**Visit note: small servo motor for leased bagging and labelling lines**

The customer leases packaging lines to food plants, keeps ownership and pays for every repair. It needs a closed, fanless three-phase synchronous servo motor with two angled connectors, for new lines and as a spare. It expects to take 1,500 a year. Our works cost should stay near 350 euros.

**Duty:** 0.4 N m continuous, 1.6 N m peak, 6,000 rpm, from a 400 V servo drive in the cabinet. The motor bolts to an aluminium plate of 250 x 250 x 6 mm, in air up to 40 °C. Insulation is to be class F, and the drive must be told when the winding overheats.

**Shaft load:** the belt pulls 225 N across the middle of the shaft end, with up to 43 N along the shaft either way. Bearings should last 20,000 h at full speed and load.

**Fits the existing machine:**
- 55 mm square mounting pad with a 40 mm recess, 3 mm deep
- four M5 threads on a 63 mm circle, screwed from the motor side
- pulley bore 9 mm, on a plain shaft end 20 mm long
- existing cables with M23 plugs, 8-pole for power and 17-pole for signals

**Room:** 180 mm long, 62 mm wide and 100 mm high, from shaft tip to capped connectors, with the cables leaving to the rear. On some lines the fitter must turn each cable exit a quarter turn outward. Mass up to 1.3 kg, because it rides on a moving carriage.

**Position:** absolute over 4,096 turns, also after a power cut, so that lines restart without homing.

**Surroundings:** flour dust and splashes, IP64.

**Repair:** the customer's workshop wants to change the position sensor with hand tools, without drawing the rotor or touching the winding.

# The design

## What the belt and the duty ask

Full output is 0.4 N m × 628 rad/s = 251 W. The belt's 225 N acts 13 mm before the mounting face. With bearing centres 12.5 and 80.5 mm behind that face, the front bearing carries 225 × 93.5/68 = 309 N and the rear one 84 N. The front bearing therefore sets the life, and heat sets the length of the iron.

## Fitting two M23 connectors and a sensor behind a 55 mm face

| Choice | Alternative | Why it loses |
|---|---|---|
| Connectors side by side on top, over the sensor | In line along the shaft | A second 25 mm base lengthens the motor from 161 to at least 185 mm; the limit is 180 |
| | On the rear face | The cover would carry all leads, and a sensor change would disturb them |
| Frame from extruded profile and bar | Die castings | Two expensive tools for 1,500 sets a year, and every seat still needs machining |
| | Housing from solid bar | Boring 46 mm through 75 mm turns about 0.3 kg of aluminium into chips |
| One coil round each tooth | Coils spanning several teeth | Their heads cross, stand further out and need more insulation |

The two 24.8 mm bases stand at 25.2 mm pitch and just fill a 50 mm wide block. Each receptacle has a friction swivel that turns 191° outward. The elbows stand 1.5° splayed, so that the caps' notched rims clear each other.

The block's pad stands 29.5 mm above the axis. At the body's own 25 mm, the inner rear base-screw holes, 5.6 mm deep, would break into the 42 mm sensor cavity.

## Torque from 40 mm of iron

The stator has nine teeth, a 26 mm bore and a 40 mm stack. The rotor has six poles and measures 25 mm over its glass wrap, which leaves a 0.5 mm gap. At 0.4 N m the shear on the rotor is 0.4/(2π × 0.0125² × 0.04) = 10 kPa, a normal load for a closed motor.

Each coil has 100 turns of 0.335 mm wire. I estimate 0.43 N m/A hot, and 0.05 N m lost to friction and iron:

- continuous: 1.05 A × 0.43 − 0.05 = 0.40 N m
- peak: 4.1 A × 0.43 − 0.05 = 1.7 N m, if the iron does not saturate
- back-EMF: 29 V per 1,000 rpm × 6 = 174 V, well below 400 V

The magnets sit in two rows, offset by 10°. That is half the 20° cogging period, so the rows' cogging largely cancels.

## Getting 60 W out without a fan

Copper loses about 29 W, iron 12 W, seal and bearings 19 W. Assuming 1 K/W through the mounting plate, the case reaches 40 + 60 = 100 °C and the winding about 120 °C. The encoder is rated for 115 °C. A 30 mm stack would need a third more current and lose about 69 W (copper 41, iron 9, friction 19), leaving the encoder only 6 K.

A case at 100 °C burns whoever touches it on the line. The housing carries a warning label, and the manual must demand that the motor run behind the line's guard, which belt and carriage need anyway, and cool before anyone works on it. Whether every line has that guard is an open question to the customer.

The stack is shrunk into the aluminium housing for heat flow and grip. It is 0.08 mm oversize. Heating to 100 °C takes about half of that, and after tolerances I count on 0.02 mm. At the 2 mm wall this gives 0.02/46 × 69,000 = 30 MPa hoop stress and 30 × 2/23 = 2.6 MPa pressure. With friction of 0.15 it holds over 40 N m, against a 1.6 N m peak.

One thermistor of 130 °C lies on a coil head of each phase.

## A shaft for the belt

The front bearing is a 6201 with 6.8 kN capacity. With 43 N thrust and 30 N preload added, its equivalent load is about 325 N: (6,800/325)³ million turns at 6,000 rpm is about 25,000 h; the belt's 310 N alone would allow 29,000 h. A 6001 with about 5.1 kN would reach 11,000 h. The 6201 is held both ways. The rear 6900 slides under a wave washer, and its 22 mm outside passes through the stator bore.

The shaft is weakest at the 8.6 mm relief behind its 9 mm end: 225 × 10 = 2,250 N mm over 62 mm³ is 36 MPa. Even a notch factor of 3 makes that only 108 MPa, against about 250 MPa that C45 bears in rotating bending. The lip seal runs on an 11 mm hardened land, which the 12 mm front bearing passes without touching.

## A sensor that comes out from behind

A 35 mm class multi-turn encoder sits in the block's cavity. Its 1:10 taper is drawn into the shaft by one M3 screw, and a spring torque arm takes up growth along the axis. To change it, remove the cover, the plug, two wing screws and the taper screw; an M4 screw then jacks the taper loose. The new encoder's zero must be set.

## Keeping leads apart

Phase and thermistor leads gather in a ring channel in the block and rise through a sleeve of 5 mm bore to the power connector. The encoder's twelve wires take their own 9 mm passage and end in a keyed plug. The earth contact leads by 1.5 mm, and its wire is screwed to bare metal under the connector. No cable runs outside.

## Pieces and how they are made

| Piece | Count | Material | Process |
|---|---|---|---|
| Housing | 1 | aluminium 6061-T6 | extruded hollow profile, turned, milled |
| Rear block | 1 | aluminium 6063-T6 | extruded profile, turned, drilled |
| Front flange, rear cover | 1 each | aluminium 6061-T6 | square bar, turned, drilled |
| Shaft | 1 | steel C45 | turned, seal land hardened, ground |
| Stator and rotor laminations | 80 each | M400-50A | stamped |
| Slot liners, phase separators | 9 each | PET film faced with aramid paper | die-cut, folded |
| Stator end caps | 2 | PPS-GF40 | injection moulded |
| Balance rings | 2 | brass C360 | turned |
| Magnets, bearings, seals, encoder, receptacles, screws | – | – | bought |

At 120,000 sheets of each kind a year, progressive dies pay. The frame pieces keep to shapes that saw, lathe, drill and mill can make: flat sides, round spigots and no draft. In cast iron the 0.33 kg frame would weigh about 0.9 kg and break the mass limit.

## Closing it up with live magnets

1. Weld the stack, line it, wind it, impregnate it and drop it into the hot housing; a lug on the end cap sets its angle.
2. Build the rotor into the front flange with bearing, circlips and seal.
3. Draw the leads through the rear block and screw it on.
4. Turn the drive end up, and lay shim and wave washer in their seat.
5. Lower the rotor in a press on a guide rod, so that the magnets cannot snatch at the stator. Screw the flange down.
6. Fit the connectors, encoder and cover.

For a bearing change the encoder comes off first. Four M3 screws then release flange and rotor together, again on the guide rod.

## Check against the brief

- **0.4 N m continuous, 1.6 N m peak, 6,000 rpm, 400 V:** not yet shown. 0.40 and 1.7 N m rest on an estimated constant; saturation and the voltage needed at 4.1 A must be worked out before release. Too little torque needs a longer stack, too little voltage fewer turns of thicker wire and more current; to be tested.
- **Rating on the plate at 40 °C, class F:** winding estimated at 120 °C against 155 °C, encoder at 100 °C against 115 °C, both on the assumed 1 K/W; heat run to be made.
- **Overheat signal:** met, three thermistors to the power connector.
- **Shaft load and 20,000 h:** fatigue life met by calculation, about 25,000 h. Grease life at 100 °C may be shorter and must be calculated from the bearing maker's data; grease and seal life to be tested.
- **Machine fit:** met. 55 mm flange, 40 mm pilot 2.5 mm high, 5.5 mm holes on 63 mm, shaft end 9 × 20 mm.
- **M23 plugs and quarter turn:** met in size, 8 and 17 poles, 191° outward; the customer must still give the cables' pin order.
- **Room:** met, about 161 × 56 × 90 mm over the caps, against 180 × 62 × 100 mm.
- **Mass 1.3 kg:** about 1.1 kg estimated; to be weighed.
- **4,096 turns absolute:** met by the encoder, whose geared counter also keeps the position without power.
- **IP64:** O-rings at the joints and a lip seal; to be tested.
- **Sensor change:** met for the exchange itself, from the rear with hand tools; setting the new zero also needs the drive.
- **350 euros:** not costed. Extruded profile, bar stock and bought connectors serve it, but all pieces, the encoder first, must be priced before release.

Trade-offs, of which the first stays open:
- On a smaller plate the motor must be derated. The thermistors do not replace that: with no heat sink at full speed, the encoder could pass its 115 °C before they trip. It needs a temperature sensor of its own, which is not in the model yet.
- There is no room for a brake in this length, though two contacts stay free for one.
- The block's pad stands in line with the upper two mounting screws, and the housing's 60 mm rear corners graze a straight key on the lower two. All four need a short or ball-ended key.

design.py (build123d, millimetres) builds the pieces and their assembly, and ends with product, the parts list, where each made piece names the folder of its shop programs. Its other words: bodies: what moves as one, the first standing still; joins: how the copies of a body hold; joints: a tree, each at 0 in the pose drawn; holds_by: the pair that keeps a setting, or hand, or load; flexible: thin and springy; cables: drawn only; order: each copy with the way it comes from, and how far; show: about six seconds of the product at work; stands: false if it is held, hung or bolted down; mounted: what a wall, door or bench holds; in_place: wound, tied or threaded where it sits; carries: the load of its use; yearly: how many are made in a year; spec: the ratings, loads, sizes and flows of such a product; aside: pushed off its place meanwhile; drives: what moves each axis; tools: tool points with their payload; tolerances: datums, sizes and fits that matter, by piece. Part 1 of 2:

FILE: design.py
"""Three-phase synchronous servo motor, 55 mm frame, with two angled M23 connectors.

The motor's pieces are built about their own Z, which is the shaft's axis and points to the drive end; their Y is up.
The connectors' bases and elbows are built on their seat, with Z up and the mouth toward -X.
"""
import math

from build123d import *


# Fits and seals
SPIGOT_PLAY = 0.03  # comes off each spigot
LEAD_IN = 0.5
POINT_ANGLE = 140  # of the drills
CORD, GROOVE_W, GROOVE_DEEP = 1, 1.4, 0.8  # O-rings, squeezed by a fifth
GROOVE_FROM = 1.4  # from the joint face to a spigot's groove
RELIEF_W, RELIEF_DEEP = 1, 0.2  # at shoulders that a sharp or ground face runs into
TIGHT = 0.02  # bought pieces that latch or grip in each other are drawn plain, as they sit
PITCH = {2.5: 0.45, 3: 0.5, 4: 0.7}
CLEAR = {2.5: 2.9, 3: 3.4}
COUNTERBORE = {2.5: 5, 3: 6}
TAP_DEEP = {2.5: 6.5, 3: 7.5}
DRILL_PAST = 2  # below a blind thread
DOWEL_D, DOWEL_L, DOWEL_OUT, FRONT_DOWEL_AT, REAR_DOWEL_AT = 2, 6, 2.5, (21.3, -12.5), (-22, -13.5)  # ISO 2338, clocks flange and block
DOWEL_HOLE_D, DOWEL_HOLE_DEEP, DOWEL_REAM_DEEP = 2.1, 3.5, 4

# Front flange: pilot 40 j6, four holes for M5 on a 63 circle
FLANGE_W, FLANGE_T, FLANGE_CORNER_D = 55, 7, 74
PILOT_D, PILOT_H, PILOT_LIMITS = 40, 2.5, [-0.005, 0.011]
MOUNT_CIRCLE, MOUNT_D = 63, 5.5
FLANGE_SCREW_AT, FLANGE_SINK = (12.5, 21.3), 3.3  # M3 x 10
SPIGOT_L = 5
HUB_D, HUB_L = 38, 13.5  # from the flange's back
SEAL_D, SEAL_W, SEAL_FLOOR = 22, 7, 6  # lip seal DIN 3760 11 x 22 x 7, its floor below the flange face
WEB_D, WEB_T = 20, 1.5  # between seal and bearing
AXIS_Z = FLANGE_W / 2

# Bearings and what holds them
JOURNAL_PRESS = 0.005  # k5 under the inner rings
FRONT_JOURNAL, FRONT_D, FRONT_W, FRONT_INNER_D = 12, 32, 10, 18.4  # 6201, fixed; C 6.8 kN under 310 N lasts 29,000 h at 6000 rpm
REAR_JOURNAL, REAR_D, REAR_W, REAR_INNER_D = 10, 22, 6, 13.8  # 6900, floating
SEAT_PLAY = 0.02  # round the outer rings: the front one is bonded, the rear one slides
BORE_CLIP_T, BORE_CLIP_GROOVE, BORE_CLIP_SLOT = 1.2, 33.7, 1.3  # DIN 472 32 x 1.2
BORE_CLIP_LUG, BORE_CLIP_B, BORE_CLIP_HOLE, BORE_CLIP_GAP = 5.4, 3.2, 2.5, 6.6
SHAFT_CLIP_T, SHAFT_CLIP_GROOVE, SHAFT_CLIP_SLOT = 1, 11.5, 1.1  # DIN 471 12 x 1
SHAFT_CLIP_LUG, SHAFT_CLIP_B, SHAFT_CLIP_HOLE, SHAFT_CLIP_GAP, SHAFT_CLIP_WIDE = 3.3, 1.8, 1.7, 3.3, 3.4
WAVE_D, WAVE_BORE, WAVE_T, WAVE_H = 21.6, 17.8, 0.3, 1.2  # 2.06 high when free, 30 N as fitted
SHIM_D, SHIM_BORE, SHIM_T = 21, 15, 0.5  # DIN 988, picked to set the wave washer's height

# Housing
BODY_W, BODY_CORNER_D, HOUSING_L = 50, 60, 75  # the profile, across flats and across corners
TURNED_D, TURNED_L, TURNED_BLEND_R = 56.5, 53, 18  # the corners are turned off behind the flange
SCALLOP_R, SCALLOP_L, SCALLOP_RUN_R, SCALLOP_RUN = 6, 19, 20, 40  # room for the mounting screws; the run-out's radius and angle
FRONT_BORE, FRONT_BORE_L, CAP_BORE, STATOR_BORE = 42, 11, 44, 46  # for the flange's spigot, the stator's end cap and its stack
SHOULDER_EDGE = 0.3  # leads the end cap in
CLOCK_D, CLOCK_AT, CLOCK_DEEP = 10, 17.8, 3.5  # a round notch in the top of the shoulder clocks the stator; its centre above the axis
BLOCK_SCREW_AT, BLOCK_SINK = (18.4, 18.4), 7  # M3 x 25

# Rear block and cover
BLOCK_L, PAD_H = 26, 29.5  # the pad's height above the axis
BLOCK_SPIGOT_L = 4  # the bearing's hub stands SPIGOT_L high
CHANNEL_R, CHANNEL_W, CHANNEL_FLOOR = 17.2, 8, 1.5  # between hub and spigot, for the stator's connections; its floor before the joint face
CAVITY_D, CAVITY_DEEP = 42, 17  # for the encoder
RECESS_D, RECESS_DEEP, THROAT_D = 24, 4, 16  # for its bearing boss and the shaft
POCKET_D, POCKET_DEEP = 18, 4  # under each connector
LEAD_HOLE_D, LEAD_HOLE_AT, LEAD_HOLE_DEEP = 7, (-10.9, 13.3), 7.5  # phase leads, along the axis from the channel
RISER_D, RISER_FROM, RISER_LEAN, RISER_DEEP = 6, 8.2, 28, 13  # and up to the pocket; its mouth behind the joint
SLEEVE_D, SLEEVE_BORE, SLEEVE_BEND_R, SLEEVE_OUT = 6.1, 5, 5, 1  # tight in the riser; keeps the leads off the edges of both holes
SIGNAL_HOLE_D, SIGNAL_HOLE_AT, SIGNAL_HOLE_DEEP = 9, (9.6, -16.2), 11  # the encoder's plug passes through it
BASE_TAP, BASE_DRILL = 4.6, 5.6  # M2.5 x 6; the holes end well short of the cavity
EARTH_D, EARTH_BACK, EARTH_TAP, EARTH_DRILL = 3, 4.5, 5.3, 6.2  # M3 x 6, behind the pocket's centre
WING_SCREW_R, WING_TAP, WING_DRILL = 18, 5.5, 7
COVER_T = 4
COVER_WALL, COVER_SPIGOT_L, COVER_BORE = 2, 4, 38
COVER_SCREW_AT, COVER_SINK = (21.3, 12.5), 1.5  # M2.5 x 8

# Stator: nine teeth, each with a coil of 100 turns of 0.335 wire; three coils a phase, in star
SLOTS, POLES, SHEET_T, SHEETS = 9, 6, 0.5, 80
STACK_L, STACK_FROM = SHEETS * SHEET_T, 22.5  # its shoulder, from the housing's front
SHRINK_FIT, GAP_D = 0.08, 26  # still 0.02 tight at rated load, which holds 40 N m
TOOTH_W, SLOT_MOUTH, SLOT_TOP, SLOT_FLOOR = 4.2, 2, 14, 20.4  # top and floor from the axis
SLOT_TOP_R, SLOT_FLOOR_R = 0.4, 1.2  # the slot's corners
WELD_NOTCHES, WELD_NOTCH_D = 3, 1.6
STATOR_TURN = 90  # the first tooth is at the top, and the three phases start before the lead hole
LINER_T, LINER_OUT = 0.2, 1.8  # its lips lie under the tooth tips, and its ends in the end caps
WEDGE_W, WEDGE_T = 5, 0.5  # laps each lip by 1.5; the creepage path from wire to iron is 2 or more everywhere
NEEDLE_GAP, SEPARATOR_OUT = 1.2, 6.5  # between the two coils of a slot; a folded separator fills it, and stands past their heads
END_CAP_T, END_CAP_H, END_CAP_PLAY, DRAFT = 1.4, 6.8, 0.05, 0.5  # its floor, its walls' height, and the play round the liners
INNER_WALL, OUTER_WALL = (GAP_D / 2, 13.95), (20.8, 21.75)  # radii
CROWN_H, CROWN_R = LINER_OUT + LINER_T, 0.5  # the wire bends over a rounded bar on each tooth
CLOCK_LUG_H, CLOCK_PLAY = 3, 0.2
GATE_FLAT, GATE_FLAT_W = 0.35, 9  # the outer wall is set in opposite the lug, so that the gate's stub clears the housing
FIRST_TOOTH, JUMPER_R = {"U": 0, "V": 1, "W": 2}, {"U": 19.6, "V": 18.6, "W": 17.6}
JUMPER_D, JUMPER_OUT = 0.7, 7.2  # the wire from coil to coil, in PTFE sleeving; beyond the stack
ON_HEAD_R = 15.9  # where leads, splice and thermistors lie on the rear coil heads
SPLICE_D, SPLICE_L, SPLICE_TOOTH = 2.4, 4.6, 7  # star point
SENSOR_D, SENSOR_L, SENSOR_TEETH = 2, 4, {"U": 3, "V": 4, "W": 5}  # a thermistor on each phase

# Rotor: six poles in two rows, half a cogging period apart
SHAFT_TIP, SHAFT_END_D, SHAFT_END_L = 23, 9, 20  # IEC 60072-1, 9 k6 x 20; its shoulder stands 0.5 before the pilot and 2 before the seal
SHAFT_END_OVER = 0.005  # the middle of k6
LAND_D, LAND_END = 11, -5  # the seal's track; the front bearing and its circlip pass clear over it
SEAL_RAMP = (0.3, 0.8)  # 20 deg lead-in for the seal's lip
CENTRE_D, CENTRE_TAP, CENTRE_SINK_D = 3, 9, 5  # DIN 332 centre thread
COLLAR_D, SEAT_D, RING_PRESS, CORE_PLAY = 16, 13, 0.03, 0.1
KEY_W, KEY_DEEP, KEY_PLAY = 3, 1.2, 0.1
CORE_D, MAGNET_T, MAGNET_ARC, WRAP_T, WRAP_OVER = 20.4, 2, 50, 0.3, 2
RIB_W, RIB_H, ROW_SKEW = 1.6, 0.8, 90 / math.lcm(SLOTS, POLES)
RING_D, RING_T, RING_EDGE = CORE_D + 2 * MAGNET_T, 4, 0.3  # balance rings
TAIL_OUT, TAPER_D, TAPER_L, TAPER = 2.5, 6.5, 6, 1 / 10  # encoder taper 1:10 behind the rear bearing
SOCKET_L, DRAW_TAP = 7, 15.5  # the taper's socket and its M3 thread, from the shaft's tail

# Encoder, 35 mm class, from the floor of its cavity
ENC_D, ENC_FROM, ENC_L, ENC_BOSS_D, ENC_BOSS_L, ENC_NOTCH_R = 35, 2.1, 5, 20, 4.3, 3.4
ENC_SHAFT_D, ENC_HUB_D, ENC_PLAY, DISC_D, DISC_T, DISC_ROOM = 8, 10, 0.1, 25, 0.8, 2.5
BACK_OFF_D, BACK_OFF_L, BACK_OFF_BORE = 4, 6, 4.2  # an M4 screw in place of the taper screw bears on the socket's floor and jacks the encoder off
ARM_T, ARM_RING_D, ARM_BORE, ARM_W = 0.3, 28, 22, 5  # the torque arm's ring gives 0.5 either way along the axis, at about 17 N/mm
ARM_FLOAT = (ENC_FROM - ARM_T) / 2  # free room before and behind the ring
WING_W, WING_FROM, WING_D, WING_SWING = 10, 14.6, 41.4, 4
BOARD_T, BOARD_HOLE = 1.2, 7
GEAR_CASE_H, GEAR_CASE_BELOW = 9, 4.5  # turn counter
CHIP, CHIPS_AT = (4, 4, 1), [(-9, 1), (-8, 7.5), (-1.5, 11)]
PLUG_AT, PLUG, PLUG_PITCH, PLUG_IN, SOCKET_WALL = (8.5, 5), (7.8, 6, 2.5), (1.25, 1.1), 3.5, 0.5  # 12 poles

# Connectors: M23 x 1 angled receptacles, base 25 square with holes on a 20 square
CONNECTOR_Y, SPLAY = 12.6, 1.5  # each elbow stands turned out far enough for the caps' rims
SWIVEL_RANGE = [0, 191]  # each elbow turns outward, until it meets the other one
SWIVEL_PLAY = 0.04  # the swivel's own retaining ring, friction spring and seal are left undrawn
BASE_W, BASE_T, BASE_R, BASE_SCREWS = 24.8, 2.2, 2.4, 20
BASE_BORE, BASE_PILOT_H, BASE_RING_BORE, SWIVEL_D, SWIVEL_H = 16, 1.5, 20, 19, 5
BASE_RING_STRETCH = 0.3  # the O-ring grips its groove's inner wall
NECK_D, NOSE_R, NOSE_OUT, NOSE_FOOT = 22.6, 12.4, 12.2, 9  # the noses pass each other; below its foot each runs in to the neck
CHEEK_W, CHEEK_FROM, CHEEK_RUN = 23.2, 3, 2.5  # flats beside the neck, from behind its axis; the base screws drop in past them
BARREL_D, BARREL_H, BARREL_L, BARREL_EDGE = 24.6, 19, 25.5, 0.6
CREST_W, CREST_H, CREST_L, CREST_FOOT = 11, 13.2, 21.5, 48
FLUTES, FLUTE_FIRST, FLUTE_STEP, FLUTE_R, FLUTE_DEEP = 7, 55, 14, 2.5, 0.35
LATCH_W, LATCH_AT, LATCH_DEEP = 4.5, 17.5, 0.5
SCOOP_R, SCOOP_AT, SCOOP_ANGLE, SCOOP_DEEP = 3.5, 16.5, 128, 1.4
THREAD_D, THREAD_L, MOUTH_D, INSERT_D = 23, 15, 20, 18  # M23 x 1 for the cable's plug, under the cap
INSERT_AT, INSERT_L, CODING_W = 21, 9, 2
PIN_OUT, PIN_TAIL, PIN_BARREL = 7.5, 3, 0.8
CHAMBER_L, CHAMBER_PLAY = 7, 0.2  # each crimp of the power insert lies 4 deep in a chamber of its own
PHASE_PINS, EARTH_PIN = [(5.8, a) for a in (210, 330, 270)], (0, 0)  # radius and angle of U, V, W and earth; 3 or more to earth and shell
SMALL_PINS = [(7, a) for a in (114, 66, 140, 40)]  # thermistors and the free pair for a brake; 5.9 or more to a phase
EARTH_LEAD = 1.5  # the earth pin makes first and breaks last
SPRING_T, SPRING_W, SPRING_EYE, SPRING_L, SPRING_BOW, SPRING_PRESS = 0.3, 1.6, 3.2, 6, 1, 0.2  # bonds the earth pin to the shell
SIGNAL_PINS = [(6.3, 90 + 360 * (k + 0.5) / 11) for k in range(11)] + [(3.3, 90 + 72 * k) for k in range(5)] + [(0, 0)]
CAP_D, CAP_L, CAP_GAP, CAP_END = 24.6, 16.5, 0.5, 2
RIM_D, RIM_T, RIM_RIBS, RIM_RIB_R, RIM_NOTCH_R = 28.5, 3, 36, 0.6, 7
LUG_D, LUG_T, LUG_REACH, LUG_BARREL_D, LUG_BARREL_L = 6, 0.5, 4.4, 2.4, 5
TIE_D, TIE_BORE, TIE_L, TIE_AT, BUNDLE_AT = 5.6, 4.8, 3, (1.1, 1, 4), (1.8, 1.4)  # gathers the power leads near the swivel's axis
LOCK_D, LOCK_BORE, LOCK_T, LOCK_GAP = 5.6, 3.1, 1, 0.3  # DIN 7980 for M3, pressed flat

# Labels, without their print
LABEL_T, WARNING_SIDE, WARNING_R, WARNING_FROM = 0.1, 27, 1.2, 3
RATING, RATING_AT = (40, 20), 45  # on the far side

# Places along the axis, from the flange face
X_HOUSING = -FLANGE_T
X_BLOCK = X_HOUSING - HOUSING_L
X_COVER = X_BLOCK - BLOCK_L
X_CONNECTOR = X_BLOCK - BLOCK_L / 2
X_CAVITY = X_COVER + CAVITY_DEEP
X_SHOULDER = SHAFT_TIP - SHAFT_END_L
X_FRONT = -SEAL_FLOOR - WEB_T  # the front bearing's front face
X_STACK = X_HOUSING - STACK_FROM
X_STACK_END = X_STACK - STACK_L
X_REAR = X_BLOCK + SPIGOT_L - LEAD_IN  # the rear bearing's front face
X_SHIM = X_REAR - REAR_W - WAVE_H - SHIM_T
X_TAIL = X_REAR - REAR_W - TAIL_OUT
X_BOARD = X_CAVITY - ENC_FROM - ENC_L - BOARD_T  # the encoder board's rear face
SLOT_PITCH = 360 / SLOTS
UP = (Align.CENTER, Align.CENTER, Align.MIN)
DOWN = (Align.CENTER, Align.CENTER, Align.MAX)


def polar(radius, angle):
    return radius * math.cos(math.radians(angle)), radius * math.sin(math.radians(angle))


def four(spot):
    """A place and its three mirror images."""
    return [(i * spot[0], j * spot[1]) for i, j in ((1, 1), (-1, 1), (-1, -1), (1, -1))]


def point_of(d):
    """Length of a drill's point."""
    return d / 2 / math.tan(math.radians(POINT_ANGLE / 2))


def half_section(*corners):
    """Half the section of a round piece, from its corners (radius, z)."""
    with BuildSketch(Plane.XZ) as section:
        Polygon(*corners, align=None)
    return section.sketch


def tube(outside, bore, length):
    with BuildPart() as ring:
        Cylinder(outside / 2, length, align=UP)
        Hole(bore / 2)
    return ring.part


def blind_hole(d, deep):
    """A drilled hole from z = 0 downward."""
    with BuildPart() as hole:
        revolve(half_section((0, 0), (0, -deep - point_of(d)), (d / 2, -deep), (d / 2, 0)), Axis.Z)
    return hole.part


def tapped_hole(d, tap=None, drill=None):
    tap = tap or TAP_DEEP[d]
    with BuildPart() as hole:
        add(blind_hole(d - PITCH[d], drill or tap + DRILL_PAST))
        Cylinder(d / 2, tap, align=DOWN)
    return hole.part


def spigot(bore, length, face, way):
    """Corners of a spigot with its O-ring groove and lead-in, from the joint face outward."""
    r, floor = (bore - SPIGOT_PLAY) / 2, bore / 2 - GROOVE_DEEP
    steps = [(r, 0), (r, GROOVE_FROM), (floor, GROOVE_FROM), (floor, GROOVE_FROM + GROOVE_W), (r, GROOVE_FROM + GROOVE_W), (r, length - LEAD_IN), (r - LEAD_IN, length)]
    return [(radius, face + way * z) for radius, z in steps]


def body_outline():
    with BuildSketch() as outline:
        Rectangle(BODY_W, BODY_W)
        Circle(BODY_CORNER_D / 2, mode=Mode.INTERSECT)
    return outline.sketch


def block_outline():
    with BuildSketch() as outline:
        add(body_outline())
        Rectangle(BODY_W, PAD_H, align=(Align.CENTER, Align.MIN))
    return outline.sketch


def rear_face(z):
    """A face that looks to the rear, with Y up."""
    return Plane((0, 0, z), x_dir=(-1, 0, 0), z_dir=(0, 0, -1))


# ---------------------------------------------------------------- frame


def make_front_flange():
    end, seat, bore, c = -FLANGE_T - HUB_L, X_FRONT - FRONT_W, (FRONT_D + SEAT_PLAY) / 2, LEAD_IN
    with BuildPart() as flange:
        with BuildSketch():
            Rectangle(FLANGE_W, FLANGE_W)
            Circle(FLANGE_CORNER_D / 2, mode=Mode.INTERSECT)
        extrude(amount=-FLANGE_T)
        revolve(half_section((0, PILOT_H), (PILOT_D / 2 - c, PILOT_H), (PILOT_D / 2, PILOT_H - c), (PILOT_D / 2, 0), (0, 0)), Axis.Z)
        # spigot and bearing hub
        revolve(half_section((0, -FLANGE_T), *spigot(FRONT_BORE, SPIGOT_L, -FLANGE_T, -1), (HUB_D / 2, -FLANGE_T - SPIGOT_L), (HUB_D / 2, end + c), (HUB_D / 2 - c, end), (0, end)), Axis.Z)
        # seal seat, web, bearing seat and circlip groove
        revolve(half_section((0, PILOT_H), (SEAL_D / 2 + c, PILOT_H), (SEAL_D / 2, PILOT_H - c), (SEAL_D / 2, -SEAL_FLOOR), (WEB_D / 2, -SEAL_FLOOR), (WEB_D / 2, X_FRONT), (bore, X_FRONT),
                             (bore, seat), (BORE_CLIP_GROOVE / 2, seat), (BORE_CLIP_GROOVE / 2, seat - BORE_CLIP_SLOT), (bore, seat - BORE_CLIP_SLOT),
                             (bore, end + c), (bore + c, end), (0, end)), Axis.Z, mode=Mode.SUBTRACT)
        with PolarLocations(MOUNT_CIRCLE / 2, 4, 45):
            Hole(MOUNT_D / 2)
        with Locations(*four(FLANGE_SCREW_AT)):
            Cylinder(CLEAR[3] / 2, FLANGE_T, align=DOWN, mode=Mode.SUBTRACT)
            Cylinder(COUNTERBORE[3] / 2, FLANGE_SINK, align=DOWN, mode=Mode.SUBTRACT)
        with Locations(Location((*FRONT_DOWEL_AT, -FLANGE_T), (180, 0, 0))):
            add(blind_hole(DOWEL_HOLE_D, DOWEL_HOLE_DEEP), mode=Mode.SUBTRACT)
    return flange.part


def scallop():
    """What the ball mill takes from one corner."""
    with BuildPart() as cut:
        with BuildLine(Plane.XZ) as path:
            straight = Line((MOUNT_CIRCLE / 2, 1), (MOUNT_CIRCLE / 2, -SCALLOP_L))
            JernArc(straight @ 1, straight % 1, SCALLOP_RUN_R, SCALLOP_RUN)
        with BuildSketch(Plane.XY.offset(1)):
            with Locations((MOUNT_CIRCLE / 2, 0)):
                Circle(SCALLOP_R)
        sweep(path=path.wire())
    return cut.part


def make_housing():
    c = LEAD_IN
    with BuildPart() as housing:
        extrude(body_outline(), amount=-HOUSING_L)
        with BuildSketch(Plane.XZ):
            with Locations((TURNED_D / 2 + TURNED_BLEND_R, -TURNED_L)):
                Circle(TURNED_BLEND_R)
                Rectangle(2 * TURNED_BLEND_R, TURNED_L, align=(Align.CENTER, Align.MIN))
        revolve(axis=Axis.Z, mode=Mode.SUBTRACT)
        with PolarLocations(0, 4, 45):
            add(scallop(), mode=Mode.SUBTRACT)
        # stepped bore with the stator's shoulder and its notch
        revolve(half_section((0, 0), (FRONT_BORE / 2 + c, 0), (FRONT_BORE / 2, -c), (FRONT_BORE / 2, -FRONT_BORE_L), (CAP_BORE / 2, -FRONT_BORE_L), (CAP_BORE / 2, SHOULDER_EDGE - STACK_FROM),
                             (CAP_BORE / 2 + SHOULDER_EDGE, -STACK_FROM), (STATOR_BORE / 2 + RELIEF_DEEP, -STACK_FROM),
                             (STATOR_BORE / 2 + RELIEF_DEEP, -STACK_FROM - RELIEF_W), (STATOR_BORE / 2, -STACK_FROM - RELIEF_W),
                             (STATOR_BORE / 2, c - HOUSING_L), (STATOR_BORE / 2 + c, -HOUSING_L), (0, -HOUSING_L)), Axis.Z, mode=Mode.SUBTRACT)
        with Locations((0, CLOCK_AT, -STACK_FROM)):
            Cylinder(CLOCK_D / 2, CLOCK_DEEP, align=UP, mode=Mode.SUBTRACT)
        with Locations(*four(FLANGE_SCREW_AT)):
            add(tapped_hole(3), mode=Mode.SUBTRACT)
        with Locations(rear_face(-HOUSING_L)), Locations(*four(BLOCK_SCREW_AT)):
            add(tapped_hole(3), mode=Mode.SUBTRACT)
        with Locations(FRONT_DOWEL_AT, Location((*REAR_DOWEL_AT, -HOUSING_L), (180, 0, 0))):
            add(blind_hole(DOWEL_D, DOWEL_REAM_DEEP), mode=Mode.SUBTRACT)
    return housing.part


def pad_face(below=0):
    """The connector pad of the rear block, centred between the connectors."""
    return Plane((0, PAD_H - below, -BLOCK_L / 2), x_dir=(1, 0, 0), z_dir=(0, 1, 0))


RISER_MOUTH = Vector(LEAD_HOLE_AT[0], PAD_H - POCKET_DEEP, -RISER_FROM)
RISER_WAY = Vector(0, *polar(1, -RISER_LEAN))  # up and out of the mouth
BASE_SCREWS_AT = [(side * CONNECTOR_Y + u, v) for side in (-1, 1) for u, v in four((BASE_SCREWS / 2, BASE_SCREWS / 2))]


def make_rear_block():
    c, seat, floor = LEAD_IN, (REAR_D + SEAT_PLAY) / 2, CAVITY_DEEP - BLOCK_L
    with BuildPart() as block:
        extrude(block_outline(), amount=-BLOCK_L)
        # spigot, bearing hub and the channel between them
        revolve(half_section((0, 0), *spigot(STATOR_BORE, BLOCK_SPIGOT_L, 0, 1), (CHANNEL_R, BLOCK_SPIGOT_L), (CHANNEL_R, SPIGOT_L), (0, SPIGOT_L)), Axis.Z)
        with Locations((0, 0, CHANNEL_FLOOR)):
            add(tube(2 * CHANNEL_R + CHANNEL_W, 2 * CHANNEL_R - CHANNEL_W, SPIGOT_L), mode=Mode.SUBTRACT)
        # bearing seat, throat and encoder cavity
        revolve(half_section((0, SPIGOT_L), (seat + c, SPIGOT_L), (seat, SPIGOT_L - c), (seat, X_SHIM - X_BLOCK), (THROAT_D / 2, X_SHIM - X_BLOCK), (THROAT_D / 2, floor + RECESS_DEEP),
                             (RECESS_D / 2, floor + RECESS_DEEP), (RECESS_D / 2, floor), (CAVITY_D / 2, floor), (CAVITY_D / 2, c - BLOCK_L), (CAVITY_D / 2 + c, -BLOCK_L), (0, -BLOCK_L)), Axis.Z, mode=Mode.SUBTRACT)
        with Locations(rear_face(-BLOCK_L)):
            with Locations(*four(BLOCK_SCREW_AT)):
                Cylinder(CLEAR[3] / 2, BLOCK_L, align=DOWN, mode=Mode.SUBTRACT)
                Cylinder(COUNTERBORE[3] / 2, BLOCK_SINK, align=DOWN, mode=Mode.SUBTRACT)
            with Locations(*four(COVER_SCREW_AT)):
                add(tapped_hole(2.5), mode=Mode.SUBTRACT)
        with Locations(rear_face(floor)), PolarLocations(WING_SCREW_R, 2):
            add(tapped_hole(2.5, WING_TAP, WING_DRILL), mode=Mode.SUBTRACT)
        with Locations(REAR_DOWEL_AT):
            add(blind_hole(DOWEL_HOLE_D, DOWEL_HOLE_DEEP), mode=Mode.SUBTRACT)
        with Locations(pad_face()):
            with GridLocations(2 * CONNECTOR_Y, 0, 2, 1):
                Cylinder(POCKET_D / 2, POCKET_DEEP, align=DOWN, mode=Mode.SUBTRACT)
            with Locations(*BASE_SCREWS_AT):
                add(tapped_hole(2.5, BASE_TAP, BASE_DRILL), mode=Mode.SUBTRACT)
        # earth thread and the two passages for the leads
        with Locations(pad_face(POCKET_DEEP)):
            with Locations((-CONNECTOR_Y, EARTH_BACK)):
                add(tapped_hole(EARTH_D, EARTH_TAP, EARTH_DRILL), mode=Mode.SUBTRACT)
            with Locations((SIGNAL_HOLE_AT[0], -BLOCK_L / 2 - SIGNAL_HOLE_AT[1])):
                add(blind_hole(SIGNAL_HOLE_D, SIGNAL_HOLE_DEEP), mode=Mode.SUBTRACT)
        with Locations((*LEAD_HOLE_AT, CHANNEL_FLOOR)):
            add(blind_hole(LEAD_HOLE_D, LEAD_HOLE_DEEP), mode=Mode.SUBTRACT)
        with Locations(Plane(RISER_MOUTH + RISER_WAY * RISER_D / 2, z_dir=RISER_WAY)):
            add(blind_hole(RISER_D, RISER_DEEP + RISER_D / 2), mode=Mode.SUBTRACT)
    return block.part


def lead_way():
    """The middle of the phase leads' way through the block: straight, bend, straight."""
    up = RISER_WAY * (RISER_MOUTH.Y - LEAD_HOLE_AT[1]) / RISER_WAY.Y
    corner, turn = RISER_MOUTH - up, 90 - RISER_LEAN
    cut = SLEEVE_BEND_R * math.tan(math.radians(turn / 2))
    with BuildLine() as way:
        straight = Line((*LEAD_HOLE_AT, CHANNEL_FLOOR + SLEEVE_OUT), corner + Vector(0, 0, cut))
        bend = TangentArc(straight @ 1, corner + RISER_WAY * cut, tangent=straight % 1)
        Line(bend @ 1, RISER_MOUTH + RISER_WAY * SLEEVE_OUT)
    return way.wire()


def make_lead_sleeve():
    with BuildPart() as hose:
        with BuildSketch(Plane((*LEAD_HOLE_AT, CHANNEL_FLOOR + SLEEVE_OUT))):
            Circle(SLEEVE_D / 2)
            Circle(SLEEVE_BORE / 2, mode=Mode.SUBTRACT)
        sweep(path=lead_way())
    return hose.part


def make_rear_cover():
    with BuildPart() as cover:
        extrude(body_outline(), amount=-COVER_T)
        # spigot and hollow
        revolve(half_section((0, 0), *spigot(CAVITY_D, COVER_SPIGOT_L, 0, 1), (0, COVER_SPIGOT_L)), Axis.Z)
        with Locations((0, 0, COVER_WALL - COVER_T)):
            Cylinder(COVER_BORE / 2, COVER_T + COVER_SPIGOT_L, align=UP, mode=Mode.SUBTRACT)
        with Locations(rear_face(-COVER_T)), Locations(*four(COVER_SCREW_AT)):
            CounterBoreHole(CLEAR[2.5] / 2, COUNTERBORE[2.5] / 2, COVER_SINK, COVER_T)
    return cover.part


def make_warning_label():
    with BuildPart() as label:
        with BuildSketch() as outline:
            Triangle(a=WARNING_SIDE, b=WARNING_SIDE, c=WARNING_SIDE, align=(Align.CENTER, Align.MIN))
            fillet(outline.vertices(), WARNING_R)
        extrude(amount=LABEL_T)
    return label.part


def make_rating_label():
    with BuildPart() as label:
        with BuildSketch():
            RectangleRounded(*RATING, WARNING_R)
        extrude(amount=LABEL_T)
    return label.part


# ---------------------------------------------------------------- stator

SLOT_HALF = math.radians(SLOT_PITCH / 2)
COIL_FROM = SLOT_TOP + LINER_T + WEDGE_T  # the wedge's back, from the axis
SEPARATOR_FOLD = SLOT_FLOOR - LINER_T - NEEDLE_GAP / 2  # its centre


def flank(along, inset=0.0):
    """Half the slot's width at that distance from the axis."""
    return along * math.tan(SLOT_HALF) - (TOOTH_W / 2 + inset) / math.cos(SLOT_HALF)


def slot_outline(inset=0.0):
    """A slot on +X, between teeth with parallel sides."""
    top, floor = SLOT_TOP + inset, SLOT_FLOOR - inset
    with BuildSketch() as slot:
        Polygon((top, -flank(top, inset)), (floor, -flank(floor, inset)), (floor, flank(floor, inset)), (top, flank(top, inset)), align=None)
        fillet(slot.vertices().group_by(Axis.X)[0], SLOT_TOP_R - inset)
        fillet(slot.vertices().group_by(Axis.X)[-1], SLOT_FLOOR_R - inset)
    return slot.sketch


def slot_mouth():
    with BuildSketch() as mouth:
        Rectangle(COIL_FROM, SLOT_MOUTH, align=(Align.MIN, Align.CENTER))
        Circle(GAP_D / 4, mode=Mode.SUBTRACT)
    return mouth.sketch


def make_stator_lamination():
    """A tooth lies on +X."""
    with BuildPart() as sheet:
        with BuildSketch():
            Circle((STATOR_BORE + SHRINK_FIT) / 2)
            Circle(GAP_D / 2, mode=Mode.SUBTRACT)
            with PolarLocations(0, SLOTS, SLOT_PITCH / 2):
                add(slot_outline(), mode=Mode.SUBTRACT)
                add(slot_mouth(), mode=Mode.SUBTRACT)
            with PolarLocations(STATOR_BORE / 2, WELD_NOTCHES, SLOT_PITCH):
                Circle(WELD_NOTCH_D / 2, mode=Mode.SUBTRACT)
        extrude(amount=SHEET_T)
    return sheet.part


def make_slot_liner():
    with BuildPart() as liner:
        with BuildSketch():
            add(slot_outline())
            add(slot_outline(LINER_T), mode=Mode.SUBTRACT)
            add(slot_mouth(), mode=Mode.SUBTRACT)
        extrude(amount=STACK_L / 2 + LINER_OUT, both=True)
    return liner.part


def make_slot_wedge():
    with BuildPart() as wedge:
        with Locations((COIL_FROM, 0, 0)):
            Box(WEDGE_T, WEDGE_W, STACK_L + 2 * LINER_OUT, align=(Align.MAX, Align.CENTER, Align.CENTER))
    return wedge.part


def make_phase_separator():
    """A folded strip from the wedge to the slot's floor, with a leg on each coil."""
    with BuildPart() as separator:
        with BuildSketch():
            with Locations((SEPARATOR_FOLD, 0)):
                for wide, mode in ((NEEDLE_GAP, Mode.ADD), (NEEDLE_GAP - 2 * LINER_T, Mode.SUBTRACT)):
                    Circle(wide / 2, mode=mode)
                    Rectangle(SEPARATOR_FOLD - COIL_FROM, wide, align=(Align.MAX, Align.CENTER), mode=mode)
        extrude(amount=STACK_L / 2 + SEPARATOR_OUT, both=True)
    return separator.part


def make_stator_end_cap():
    """Covers the stack's end, on the liners' overhang; its walls keep the coil heads from the rotor and the housing."""
    lean = END_CAP_H * math.tan(math.radians(DRAFT))
    with BuildPart() as cap:
        add(tube(2 * OUTER_WALL[1] - 2 * lean, 2 * INNER_WALL[0] + 2 * lean, END_CAP_T))
        with BuildSketch(Plane.YZ.offset(INNER_WALL[1] - LEAD_IN)) as crown:
            Rectangle(TOOTH_W - 2 * END_CAP_PLAY - 2 * lean, CROWN_H, align=(Align.CENTER, Align.MIN))
            fillet(crown.vertices().group_by(Axis.Y)[-1], CROWN_R)
        bar = extrude(amount=OUTER_WALL[0] - INNER_WALL[1] + 2 * LEAD_IN, mode=Mode.PRIVATE)
        with PolarLocations(0, SLOTS):
            add(bar)
        for inner, outer in (INNER_WALL, OUTER_WALL):
            revolve(half_section((inner, 0), (outer, 0), (outer - lean, END_CAP_H), (inner + lean, END_CAP_H)), Axis.Z)
        # flat for the gate, backed on the inside
        back, flat = (GATE_FLAT - radius for radius in OUTER_WALL)
        with BuildSketch(Plane.XZ):
            Polygon((back, END_CAP_T), (back - lean, END_CAP_H), (back - LEAD_IN, END_CAP_H), (back - LEAD_IN, END_CAP_T), align=None)
        extrude(amount=GATE_FLAT_W / 2, both=True)
        with BuildSketch(Plane.XZ):
            Polygon((flat, 0), (flat + lean, END_CAP_H), (flat - LEAD_IN, END_CAP_H), (flat - LEAD_IN, 0), align=None)
        extrude(amount=GATE_FLAT_W / 2, both=True, mode=Mode.SUBTRACT)
        with BuildSketch():
            with Locations((CLOCK_AT, 0)):
                Circle(CLOCK_D / 2 - CLOCK_PLAY)
            Circle(sum(OUTER_WALL) / 2, mode=Mode.SUBTRACT)
        extrude(amount=CLOCK_LUG_H)
        with BuildSketch():
            with PolarLocations(0, SLOTS, SLOT_PITCH / 2):
                add(slot_outline(-END_CAP_PLAY))
        extrude(amount=END_CAP_T, mode=Mode.SUBTRACT)
        with BuildSketch(Plane.YZ):
            Trapezoid(SLOT_MOUTH, END_CAP_H, 90 + DRAFT, align=(Align.CENTER, Align.MIN))
        mouth = extrude(amount=COIL_FROM, mode=Mode.PRIVATE)
        with PolarLocations(0, SLOTS, SLOT_PITCH / 2):
            add(mouth, mode=Mode.SUBTRACT)
    return cap.part


def coil():
    """Round the tooth on +X. Its 100 wires are one solid, and fill 64% of it"""
    straight = STACK_L / 2 + LINER_OUT
    with BuildSketch() as bundle:
        add(slot_outline(LINER_T))
        with Locations((COIL_FROM, -NEEDLE_GAP / 2)):
            Rectangle(SLOT_FLOOR, SLOT_FLOOR, align=(Align.MIN, Align.MAX), mode=Mode.INTERSECT)
    with BuildPart() as wound:
        with BuildLine(Plane.YZ) as turn:
            side = TOOTH_W / 2 + LINER_T
            FilletPolyline((side, 0), (side, straight + LINER_T), (0, straight + LINER_T), radius=LINER_T)
        sweep(bundle.sketch.rotate(Axis.Z, SLOT_PITCH / 2), turn.wire())
        with Locations((COIL_FROM, 0, straight)):
            Box(COIL_FROM, 2 * END_CAP_H, END_CAP_H, align=(Align.MAX, Align.MIN, Align.MIN), mode=Mode.SUBTRACT)  # the head is formed clear of the wedge's way
        mirror(about=Plane.XZ)
        mirror(about=Plane.XY)
    return wound.part


def winding(phase):
    """Three coils in series, in the stator's frame about the middle of the stack."""
    first, coils, level = FIRST_TOOTH[phase] * SLOT_PITCH, SLOTS // len(FIRST_TOOTH), -STACK_L / 2 - JUMPER_OUT
    with BuildPart() as wound:
        with PolarLocations(0, coils, first):
            add(coil())
            with Locations((JUMPER_R[phase], 0, level - JUMPER_D * 0.6)):
                Cylinder(JUMPER_D * 0.6, JUMPER_OUT - CROWN_H, align=UP)
        with BuildSketch(Plane.XZ.rotated((0, 0, first))):
            with Locations((JUMPER_R[phase], level)):
                Circle(JUMPER_D / 2)
        revolve(axis=Axis.Z, revolution_arc=360 - 360 / coils)
    return wound.part


def make_winding_u():
    return winding("U")


def make_winding_v():
    return winding("V")


def make_winding_w():
    return winding("W")


def sleeve(d, length):
    """A small body that is tied flat onto a coil's head, along its Y."""
    with BuildPart() as body:
        Box(d, length, d, align=DOWN)
        fillet(body.edges().filter_by(Axis.Y), d / 4)
    return body.part


def make_star_splice():
    return sleeve(SPLICE_D, SPLICE_L)


def make_thermistor():
    return sleeve(SENSOR_D, SENSOR_L)


# ---------------------------------------------------------------- rotor

X_COLLAR_END = X_STACK + RING_T
SHAFT_RELIEFS = [(SHAFT_END_D, X_SHOULDER), (FRONT_JOURNAL, X_FRONT - FRONT_W), (SEAT_D, X_COLLAR_END - RELIEF_W), (REAR_JOURNAL, X_REAR - RELIEF_W)]  # the seat's diameter and the groove's rear side
X_KEY = X_STACK + KEY_W / 2  # centre of the keyway's round end


def make_shaft():
    end, land, seat, c = (SHAFT_END_D + SHAFT_END_OVER) / 2, LAND_D / 2, (SEAT_D + RING_PRESS) / 2, LEAD_IN
    front, rear = (FRONT_JOURNAL + JOURNAL_PRESS) / 2, (REAR_JOURNAL + JOURNAL_PRESS) / 2
    groove, collar = X_FRONT + SHAFT_CLIP_SLOT, X_FRONT - FRONT_W
    with BuildPart() as shaft:
        # all behind the shaft end
        revolve(half_section((0, SHAFT_TIP), (end - c, SHAFT_TIP), (end, SHAFT_TIP - c), (end, X_SHOULDER), (land - SEAL_RAMP[0], X_SHOULDER), (land, X_SHOULDER - SEAL_RAMP[1]),
                             (land, LAND_END), (front, LAND_END - c), (front, groove), (SHAFT_CLIP_GROOVE / 2, groove), (SHAFT_CLIP_GROOVE / 2, X_FRONT), (front, X_FRONT), (front, collar),
                             (COLLAR_D / 2 - RING_EDGE, collar), (COLLAR_D / 2, collar - RING_EDGE), (COLLAR_D / 2, X_COLLAR_END), (seat, X_COLLAR_END), (seat, X_REAR + c), (seat - c, X_REAR),
                             (rear, X_REAR), (rear, X_TAIL + c), (rear - c, X_TAIL), (0, X_TAIL)), Axis.Z)
        for d, z in SHAFT_RELIEFS:
            with Locations((0, 0, z)):
                add(tube(COLLAR_D + 1, d - 2 * RELIEF_DEEP, RELIEF_W), mode=Mode.SUBTRACT)
        with Locations((0, 0, SHAFT_TIP)):
            add(tapped_hole(CENTRE_D, CENTRE_TAP), mode=Mode.SUBTRACT)
            Cone(0, CENTRE_SINK_D / 2, CENTRE_SINK_D / 2 / math.tan(math.radians(30)), align=DOWN, mode=Mode.SUBTRACT)
        with Locations(rear_face(X_TAIL)):
            Cone((TAPER_D - TAPER * SOCKET_L) / 2, TAPER_D / 2, SOCKET_L, align=DOWN, mode=Mode.SUBTRACT)
            add(tapped_hole(3, DRAW_TAP), mode=Mode.SUBTRACT)
        with BuildSketch(Plane.YZ.offset(SEAT_D / 2 - KEY_DEEP)):
            with Locations((0, (X_KEY + X_REAR) / 2)):
                SlotCenterToCenter(X_KEY - X_REAR, KEY_W, rotation=90)
        extrude(amount=2 * KEY_DEEP, mode=Mode.SUBTRACT)
    return shaft.part


def make_rotor_lamination():
    """The ribs stand off the key, so that the rear row, turned over, is skewed against the front one."""
    with BuildPart() as sheet:
        with BuildSketch():
            Circle(CORE_D / 2)
            with PolarLocations(CORE_D / 2, POLES, ROW_SKEW + 180 / POLES):
                RectangleRounded(2 * RIB_H, RIB_W, SHEET_T / 2)
            Circle((SEAT_D + CORE_PLAY) / 2, mode=Mode.SUBTRACT)
            with Locations((SEAT_D / 2 - KEY_DEEP + KEY_PLAY, 0)):
                RectangleRounded(2 * KEY_DEEP, KEY_W - KEY_PLAY, SHEET_T / 2, align=(Align.MIN, Align.CENTER))
        extrude(amount=SHEET_T)
    return sheet.part


def make_magnet():
    with BuildPart() as magnet:
        with BuildSketch(Plane.XZ.rotated((0, 0, -MAGNET_ARC / 2))):
            with Locations((CORE_D / 2, 0)):
                Rectangle(MAGNET_T, STACK_L / 2, align=Align.MIN)
        revolve(axis=Axis.Z, revolution_arc=MAGNET_ARC)
    return magnet.part


def make_balance_ring():
    with BuildPart() as ring:
        add(tube(RING_D, SEAT_D, RING_T))
        chamfer(ring.edges().filter_by(GeomType.CIRCLE), RING_EDGE)
    return ring.part


def make_rotor_wrap():
    return tube(RING_D + 2 * WRAP_T, RING_D, STACK_L + 2 * WRAP_OVER)


# ---------------------------------------------------------------- bearings, rings and seals

RACE_GAP, SHIELD_RECESS, RACE_T, RACEWAY_DEEP = 0.1, 0.3, 1.8, 0.7


def ball_track(bore, outside, inner, width, play=0.0):
    """The room that the balls sweep."""
    ball = 0.28 * (outside - bore) / 2 + play
    with BuildPart() as track:
        with Locations((0, 0, width / 2)):
            Torus(inner / 2 - RACEWAY_DEEP + ball - play, ball)
    return track.part


def inner_ring(bore, outside, inner, width):
    with BuildPart() as ring:
        add(tube(inner, bore, width))
        chamfer(ring.edges().filter_by(GeomType.CIRCLE).group_by(SortBy.RADIUS)[0], SHIELD_RECESS)
        add(ball_track(bore, outside, inner, width, RACE_GAP / 4), mode=Mode.SUBTRACT)
    return ring.part


def outer_ring(bore, outside, inner, width):
    """With the balls, cage and seals."""
    with BuildPart() as ring:
        add(tube(outside, inner + RACE_GAP, width))
        chamfer(ring.edges().filter_by(GeomType.CIRCLE).group_by(SortBy.RADIUS)[-1], SHIELD_RECESS)
        with Locations((0, 0, 0), (0, 0, width)):
            Cylinder(outside / 2 - RACE_T, 2 * SHIELD_RECESS, mode=Mode.SUBTRACT)
        add(ball_track(bore, outside, inner, width))
    return ring.part


def make_front_inner_ring():
    return inner_ring(FRONT_JOURNAL, FRONT_D, FRONT_INNER_D, FRONT_W)


def make_front_outer_ring():
    return outer_ring(FRONT_JOURNAL, FRONT_D, FRONT_INNER_D, FRONT_W)


def make_rear_inner_ring():
    return inner_ring(REAR_JOURNAL, REAR_D, REAR_INNER_D, REAR_W)


def make_rear_outer_ring():
    return outer_ring(REAR_JOURNAL, REAR_D, REAR_INNER_D, REAR_W)


def make_bore_circlip():
    outer = BORE_CLIP_GROOVE / 2
    reach, across = outer - BORE_CLIP_LUG + BORE_CLIP_HOLE, BORE_CLIP_GAP / 2 + BORE_CLIP_HOLE
    turn = math.asin(across / reach)
    with BuildPart() as ring:
        with BuildSketch() as flat:
            Circle(outer + BORE_CLIP_B)
            with Locations((0, -0.2 * BORE_CLIP_B)):
                Circle(outer - 0.8 * BORE_CLIP_B, mode=Mode.SUBTRACT)  # the ring thins towards its lugs
            with Locations(Location((0, 0, 0), math.degrees(turn))), Locations((-BORE_CLIP_GAP / 4, -outer)):
                Rectangle(2 * BORE_CLIP_HOLE + BORE_CLIP_GAP / 2, 2 * BORE_CLIP_LUG)
            mirror(about=Plane.YZ)
            Circle(outer, mode=Mode.INTERSECT)
            Rectangle(BORE_CLIP_GAP, 2 * outer, align=(Align.CENTER, Align.MAX), mode=Mode.SUBTRACT)
            fillet(flat.vertices(), 0.2 * BORE_CLIP_B)
            with Locations(*[(side * across, -reach * math.cos(turn)) for side in (-1, 1)]):
                Circle(BORE_CLIP_HOLE / 2, mode=Mode.SUBTRACT)
        extrude(amount=BORE_CLIP_T)
    return ring.part


def make_shaft_circlip():
    inner, across = SHAFT_CLIP_GROOVE / 2, (SHAFT_CLIP_GAP + SHAFT_CLIP_WIDE) / 2
    down = math.sqrt((inner + SHAFT_CLIP_LUG - SHAFT_CLIP_HOLE) ** 2 - across**2)
    with BuildPart() as ring:
        with BuildSketch() as flat:
            with Locations((0, 0.2 * SHAFT_CLIP_B)):
                Circle(inner + 0.8 * SHAFT_CLIP_B)  # the ring thins towards its lugs
            with Locations((-across, -0.6 * inner), (across, -0.6 * inner)):
                Rectangle(SHAFT_CLIP_WIDE, inner + SHAFT_CLIP_LUG, align=(Align.CENTER, Align.MAX))
            Circle(inner + SHAFT_CLIP_LUG, mode=Mode.INTERSECT)
            Circle(inner, mode=Mode.SUBTRACT)
            Rectangle(SHAFT_CLIP_GAP, inner + 2 * SHAFT_CLIP_LUG, align=(Align.CENTER, Align.MAX), mode=Mode.SUBTRACT)
            fillet(flat.vertices(), 0.15 * SHAFT_CLIP_B)
            with Locations((-across, -down), (across, -down)):
                Circle(SHAFT_CLIP_HOLE / 2, mode=Mode.SUBTRACT)
        extrude(amount=SHAFT_CLIP_T)
    return ring.part


def make_wave_washer():
    wave = (WAVE_H - WAVE_T) / 2
    rims = [Edge.make_spline([(*polar(d / 2, a), wave + wave * math.cos(math.radians(3 * a))) for a in range(0, 360, 10)], periodic=True) for d in (WAVE_BORE, WAVE_D)]
    with BuildPart() as washer:
        extrude(Face.make_surface_from_curves(*rims), amount=WAVE_T, dir=(0, 0, 1))
    return washer.part


def make_shim():
    return tube(SHIM_D, SHIM_BORE, SHIM_T)


def make_shaft_seal():
    """The air side lies on z = 0; the section is in shares of the seal's room and width."""
    r, room = LAND_D / 2, (SEAL_D - LAND_D) / 2
    case = [(0.93, 0), (1, 0.1), (1, 0.9), (0.93, 1), (0.76, 1), (0.72, 0.95), (0.72, 0.28)]
    lip = [(0.3, 0.28), (0.25, 0.42), (0.3, 0.56), (0.3, 0.76), (0.36, 0.8), (0.36, 0.88), (0.3, 0.95), (0.23, 0.95), (0, 0.72), (0.205, 0.28), (0.22, 0)]
    with BuildPart() as seal:
        revolve(half_section(*[(r + a * room, b * SEAL_W) for a, b in case], *[(r + a * SEAL_W, b * SEAL_W) for a, b in lip]), Axis.Z)
        with Locations((0, 0, 0.66 * SEAL_W)):
            Torus(r + 0.34 * SEAL_W, 0.07 * SEAL_W)  # garter spring
    return seal.part


def o_ring(bore):
    with BuildPart() as ring:
        Torus((bore + CORD) / 2, CORD / 2)
    return ring.part


def make_end_o_ring():
    return o_ring(FRONT_BORE - 2 * CORD)


def make_block_o_ring():
    return o_ring(STATOR_BORE - 2 * CORD)


def make_base_o_ring():
    return o_ring(BASE_RING_BORE)


# ---------------------------------------------------------------- encoder


def encoder_outline():
    """Round, with a notch over each wing screw."""
    with BuildSketch() as outline:
        Circle(ENC_D / 2)
        with PolarLocations(WING_SCREW_R, 2):
            Circle(ENC_NOTCH_R, mode=Mode.SUBTRACT)
    return outline.sketch


def make_encoder_body():
    with BuildPart() as body:
        extrude(encoder_outline(), amount=-ENC_L)
        Cylinder(ENC_BOSS_D / 2, ENC_BOSS_L, align=UP)
        with PolarLocations((ARM_RING_D + ARM_BORE) / 4, 2, 90):
            Box((ARM_RING_D - ARM_BORE) / 2, ARM_W, ARM_FLOAT, align=UP)  # the torque arm is riveted to these two pads
        Hole((ENC_SHAFT_D + ENC_PLAY) / 2)
        with Locations((0, 0, -ENC_L)):
            Cylinder(DISC_D / 2 + 1, DISC_ROOM, align=UP, mode=Mode.SUBTRACT)
    return body.part


def make_encoder_shaft():
    """Taper, spindle and code disc, from the large end of the taper."""
    boss = X_CAVITY - ENC_FROM + ENC_BOSS_L - X_TAIL + ENC_PLAY
    disc = X_CAVITY - ENC_FROM - ENC_L + DISC_ROOM - X_TAIL - ENC_PLAY
    end, r, hub, taper = X_BOARD + BOARD_T + LEAD_IN - X_TAIL, ENC_SHAFT_D / 2, ENC_HUB_D / 2, TAPER_D / 2
    with BuildPart() as spindle:
        revolve(half_section((0, TAPER_L), (taper - TAPER * TAPER_L / 2, TAPER_L), (taper, 0), (taper, boss + LEAD_IN), (hub, boss + LEAD_IN), (hub, boss), (r, boss), (r, disc),
                             (hub, disc), (hub, disc - LEAD_IN), (DISC_D / 2, disc - LEAD_IN), (DISC_D / 2, disc - LEAD_IN - DISC_T), (hub, disc - LEAD_IN - DISC_T), (hub, end), (0, end)), Axis.Z)
        Hole(BACK_OFF_D / 2)
        with Locations((0, 0, TAPER_L - BACK_OFF_L)):
            Cylinder(BACK_OFF_BORE / 2, -end + TAPER_L - BACK_OFF_L, align=DOWN, mode=Mode.SUBTRACT)
    return spindle.part

def make_torque_arm():
    """A spring ring, fast to the encoder at top and bottom and to the cavity's floor by two cranked, slotted wings at the sides; its four quarters are free to bend."""
    with BuildPart() as arm:
        with BuildSketch(Plane.XY.offset(-ARM_FLOAT)):
            Circle(ARM_RING_D / 2)
            Rectangle(2 * WING_FROM, ARM_W)
            Circle(ARM_BORE / 2, mode=Mode.SUBTRACT)
        extrude(amount=-ARM_T)
        with GridLocations(2 * WING_FROM - ARM_T, 0, 2, 1):
            Box(ARM_T, ARM_W, ARM_FLOAT, align=DOWN)
        with BuildSketch():
            Circle(WING_D / 2)
            Rectangle(WING_D, WING_W, mode=Mode.INTERSECT)
            Rectangle(2 * WING_FROM, WING_W, mode=Mode.SUBTRACT)
            with PolarLocations(WING_SCREW_R, 2):
                SlotCenterToCenter(2 * polar(WING_SCREW_R, WING_SWING)[1], CLEAR[2.5], rotation=90, mode=Mode.SUBTRACT)
        extrude(amount=-ARM_T)
    return arm.part


def make_encoder_board():
    with BuildPart() as board:
        extrude(encoder_outline(), amount=BOARD_T)
        Hole(BOARD_HOLE / 2)
    return board.part


def make_encoder_chip():
    with BuildPart() as chip:
        Box(*CHIP, align=DOWN)
    return chip.part


def make_encoder_gear_case():
    with BuildPart() as case:
        with BuildSketch() as outline:
            Circle(ENC_D / 2 - LEAD_IN)
            with Locations((0, -GEAR_CASE_BELOW)):
                Rectangle(ENC_D, ENC_D, align=(Align.CENTER, Align.MIN), mode=Mode.SUBTRACT)
            fillet(outline.vertices(), 2)
        extrude(amount=-GEAR_CASE_H)
    return case.part


def plug_shape(over=0.0):
    """Along +Y from its nose, with a rib that keys it."""
    with BuildPart() as plug:
        Box(PLUG[0] + 2 * over, PLUG[1], PLUG[2] + 2 * over, align=(Align.CENTER, Align.MIN, Align.CENTER))
        with Locations((PLUG_PITCH[0], 0, -PLUG[2] / 2)):
            Box(PLUG_PITCH[0], PLUG[1], SOCKET_WALL, align=(Align.CENTER, Align.MIN, Align.MAX))
    return plug.part


def make_encoder_plug():
    return plug_shape(TIGHT)


def make_encoder_socket():
    with BuildPart() as socket:
        with Locations((0, PLUG_IN, 0)):
            Box(PLUG[0] + 2 * SOCKET_WALL, PLUG_IN + 2 * SOCKET_WALL, PLUG[2] + 2 * SOCKET_WALL, align=(Align.CENTER, Align.MAX, Align.CENTER))
        add(plug_shape(), mode=Mode.SUBTRACT)
    return socket.part


# ---------------------------------------------------------------- connectors


def make_connector_base():
    with BuildPart() as base:
        with BuildSketch():
            RectangleRounded(BASE_W, BASE_W, BASE_R)
        extrude(amount=BASE_T)
        with Locations((0, 0, BASE_T)):
            Cylinder((SWIVEL_D - SWIVEL_PLAY) / 2, SWIVEL_H, align=UP)
        Cylinder((POCKET_D - 2 * KEY_PLAY) / 2, BASE_PILOT_H, align=DOWN)
        chamfer([base.edges().sort_by(Axis.Z)[k] for k in (0, -1)], RING_EDGE)
        Hole(BASE_BORE / 2)
        add(tube(BASE_RING_BORE + BASE_RING_STRETCH + 2 * GROOVE_W, BASE_RING_BORE + BASE_RING_STRETCH, GROOVE_DEEP), mode=Mode.SUBTRACT)
        with GridLocations(BASE_SCREWS, BASE_SCREWS, 2, 2):
            Hole(CLEAR[2.5] / 2)
    return base.part


def barrel_face(back):
    """Across the barrel, that far behind the neck's axis; it looks toward the mouth, with Y up."""
    return Plane((-back, 0, BARREL_H), x_dir=(0, -1, 0), z_dir=(-1, 0, 0))


def make_connector_elbow():
    r, top = BARREL_D / 2, BARREL_H + CREST_H
    with BuildPart() as elbow:
        # fluted barrel with a flat crest
        with BuildSketch(barrel_face(BARREL_L)):
            Circle(r)
            with Locations(*[polar(r + FLUTE_R - FLUTE_DEEP, 90 + side * (FLUTE_FIRST + k * FLUTE_STEP)) for side in (-1, 1) for k in range(FLUTES)]):
                Circle(FLUTE_R, mode=Mode.SUBTRACT)
        extrude(amount=-BARREL_L - NOSE_R)
        with BuildSketch(barrel_face(BARREL_L)):
            foot = polar(r - FLUTE_DEEP, 90 - CREST_FOOT)
            Polygon(foot, (CREST_W / 2, CREST_H), (-CREST_W / 2, CREST_H), (-foot[0], foot[1]), align=None)
        extrude(amount=-BARREL_L - NOSE_R)
        with BuildSketch(Plane.XZ):
            Polygon((-BARREL_L, BARREL_H + r - FLUTE_DEEP), (-CREST_L, top), (-BARREL_L, top), align=None)
        extrude(amount=r, both=True, mode=Mode.SUBTRACT)
        with BuildSketch(Plane.XY.offset(BARREL_H)):
            Polygon((-BARREL_L, r - BARREL_EDGE), (BARREL_EDGE - BARREL_L, r), (-BARREL_L, r), align=None)
        revolve(axis=Axis((0, 0, BARREL_H), (1, 0, 0)), mode=Mode.SUBTRACT)
        # upright nose, which runs in to the neck
        with BuildSketch(Plane.XY.offset(BASE_T)):
            Rectangle(NOSE_R, BARREL_D, align=(Align.MIN, Align.CENTER))
        extrude(amount=BARREL_H - BASE_T)
        with BuildSketch():
            with Locations((NOSE_OUT - NOSE_R, 0)):
                Circle(NOSE_R)
            Rectangle(2 * BARREL_L, 2 * NOSE_R, align=(Align.MAX, Align.CENTER))
        extrude(amount=2 * top, mode=Mode.INTERSECT)
        with BuildSketch(Plane.XZ.rotated((0, 0, -90))):
            Polygon((NECK_D / 2 - LEAD_IN, BASE_T), (NOSE_R, BASE_T), (NOSE_R, NOSE_FOOT), align=None)
        revolve(axis=Axis.Z, revolution_arc=180, mode=Mode.SUBTRACT)
        with Locations((0, 0, BASE_T)):
            Cylinder(NECK_D / 2, BARREL_H - BASE_T, align=UP)
        # flat cheeks
        with BuildSketch():
            Polygon((-CHEEK_FROM, CHEEK_W / 2), (NOSE_R, CHEEK_W / 2), (NOSE_R, NOSE_R), (-CHEEK_FROM - CHEEK_RUN, NOSE_R), align=None)
            mirror(about=Plane.XZ)
        extrude(amount=top, mode=Mode.SUBTRACT)
        # latch window and finger scoops
        with Locations((-LATCH_AT, 0, top)):
            Box(LATCH_W, LATCH_W, LATCH_DEEP, align=DOWN, mode=Mode.SUBTRACT)
        for side in (-1, 1):
            with Locations(barrel_face(SCOOP_AT)), PolarLocations(r + SCOOP_R - SCOOP_DEEP, 1, 90 + side * SCOOP_ANGLE):
                Cylinder(SCOOP_R, r, rotation=(90, 0, 0), mode=Mode.SUBTRACT)
        # threaded mouth, the insert's seat with its coding rib, and the way for the leads
        with Locations(barrel_face(BARREL_L)):
            Cylinder(THREAD_D / 2, THREAD_L, align=UP)
        chamfer(elbow.edges().sort_by(Axis.X)[0], LEAD_IN)
        with BuildSketch(barrel_face(INSERT_AT)):
            Circle(MOUTH_D / 2)
            with Locations((0, MOUTH_D / 2)):
                Rectangle(CODING_W, CODING_W, mode=Mode.SUBTRACT)
        extrude(amount=BARREL_L, mode=Mode.SUBTRACT)
        with Locations(barrel_face(-BASE_BORE / 4)):
            Cylinder(INSERT_D / 2, BARREL_L + BASE_BORE / 4, align=UP, mode=Mode.SUBTRACT)
        Cylinder(BASE_BORE / 2, BARREL_H + BASE_BORE / 4, align=UP, mode=Mode.SUBTRACT)
        Cylinder(SWIVEL_D / 2, BASE_T + SWIVEL_H, align=UP, mode=Mode.SUBTRACT)
    return elbow.part


def insert(*groups):
    """From its rear face toward the mouth; groups are (pin diameter, places)."""
    with BuildPart() as body:
        Cylinder((MOUTH_D + TIGHT) / 2, INSERT_L, align=UP)
        chamfer(body.edges().filter_by(GeomType.CIRCLE), LEAD_IN)
        with Locations((0, MOUTH_D / 2, 0)):
            Box(CODING_W + KEY_PLAY, CODING_W + KEY_PLAY, INSERT_L, align=UP, mode=Mode.SUBTRACT)
        for d, places in groups:
            with Locations(*[polar(*place) for place in places]):
                Hole((d - TIGHT) / 2)
    return body.part


def make_power_insert():
    with BuildPart() as body:
        add(insert((2, [*PHASE_PINS, EARTH_PIN]), (1, SMALL_PINS)))
        with BuildSketch():
            Circle((INSERT_D - CHAMBER_PLAY) / 2)
            for d, places in ((2, PHASE_PINS), (1, SMALL_PINS)):
                with Locations(*[polar(*place) for place in places]):
                    Circle((d + PIN_BARREL + CHAMBER_PLAY) / 2, mode=Mode.SUBTRACT)
        extrude(amount=-CHAMBER_L)
        # the earth pin's chamber, open to the shell for the spring
        with BuildSketch(Plane.XY.offset(SPRING_T)):
            Circle((SPRING_EYE + CHAMBER_PLAY) / 2)
            Rectangle(SPRING_W + CHAMBER_PLAY, MOUTH_D, align=(Align.CENTER, Align.MIN))
        extrude(amount=-CHAMBER_L - SPRING_T, mode=Mode.SUBTRACT)
    return body.part
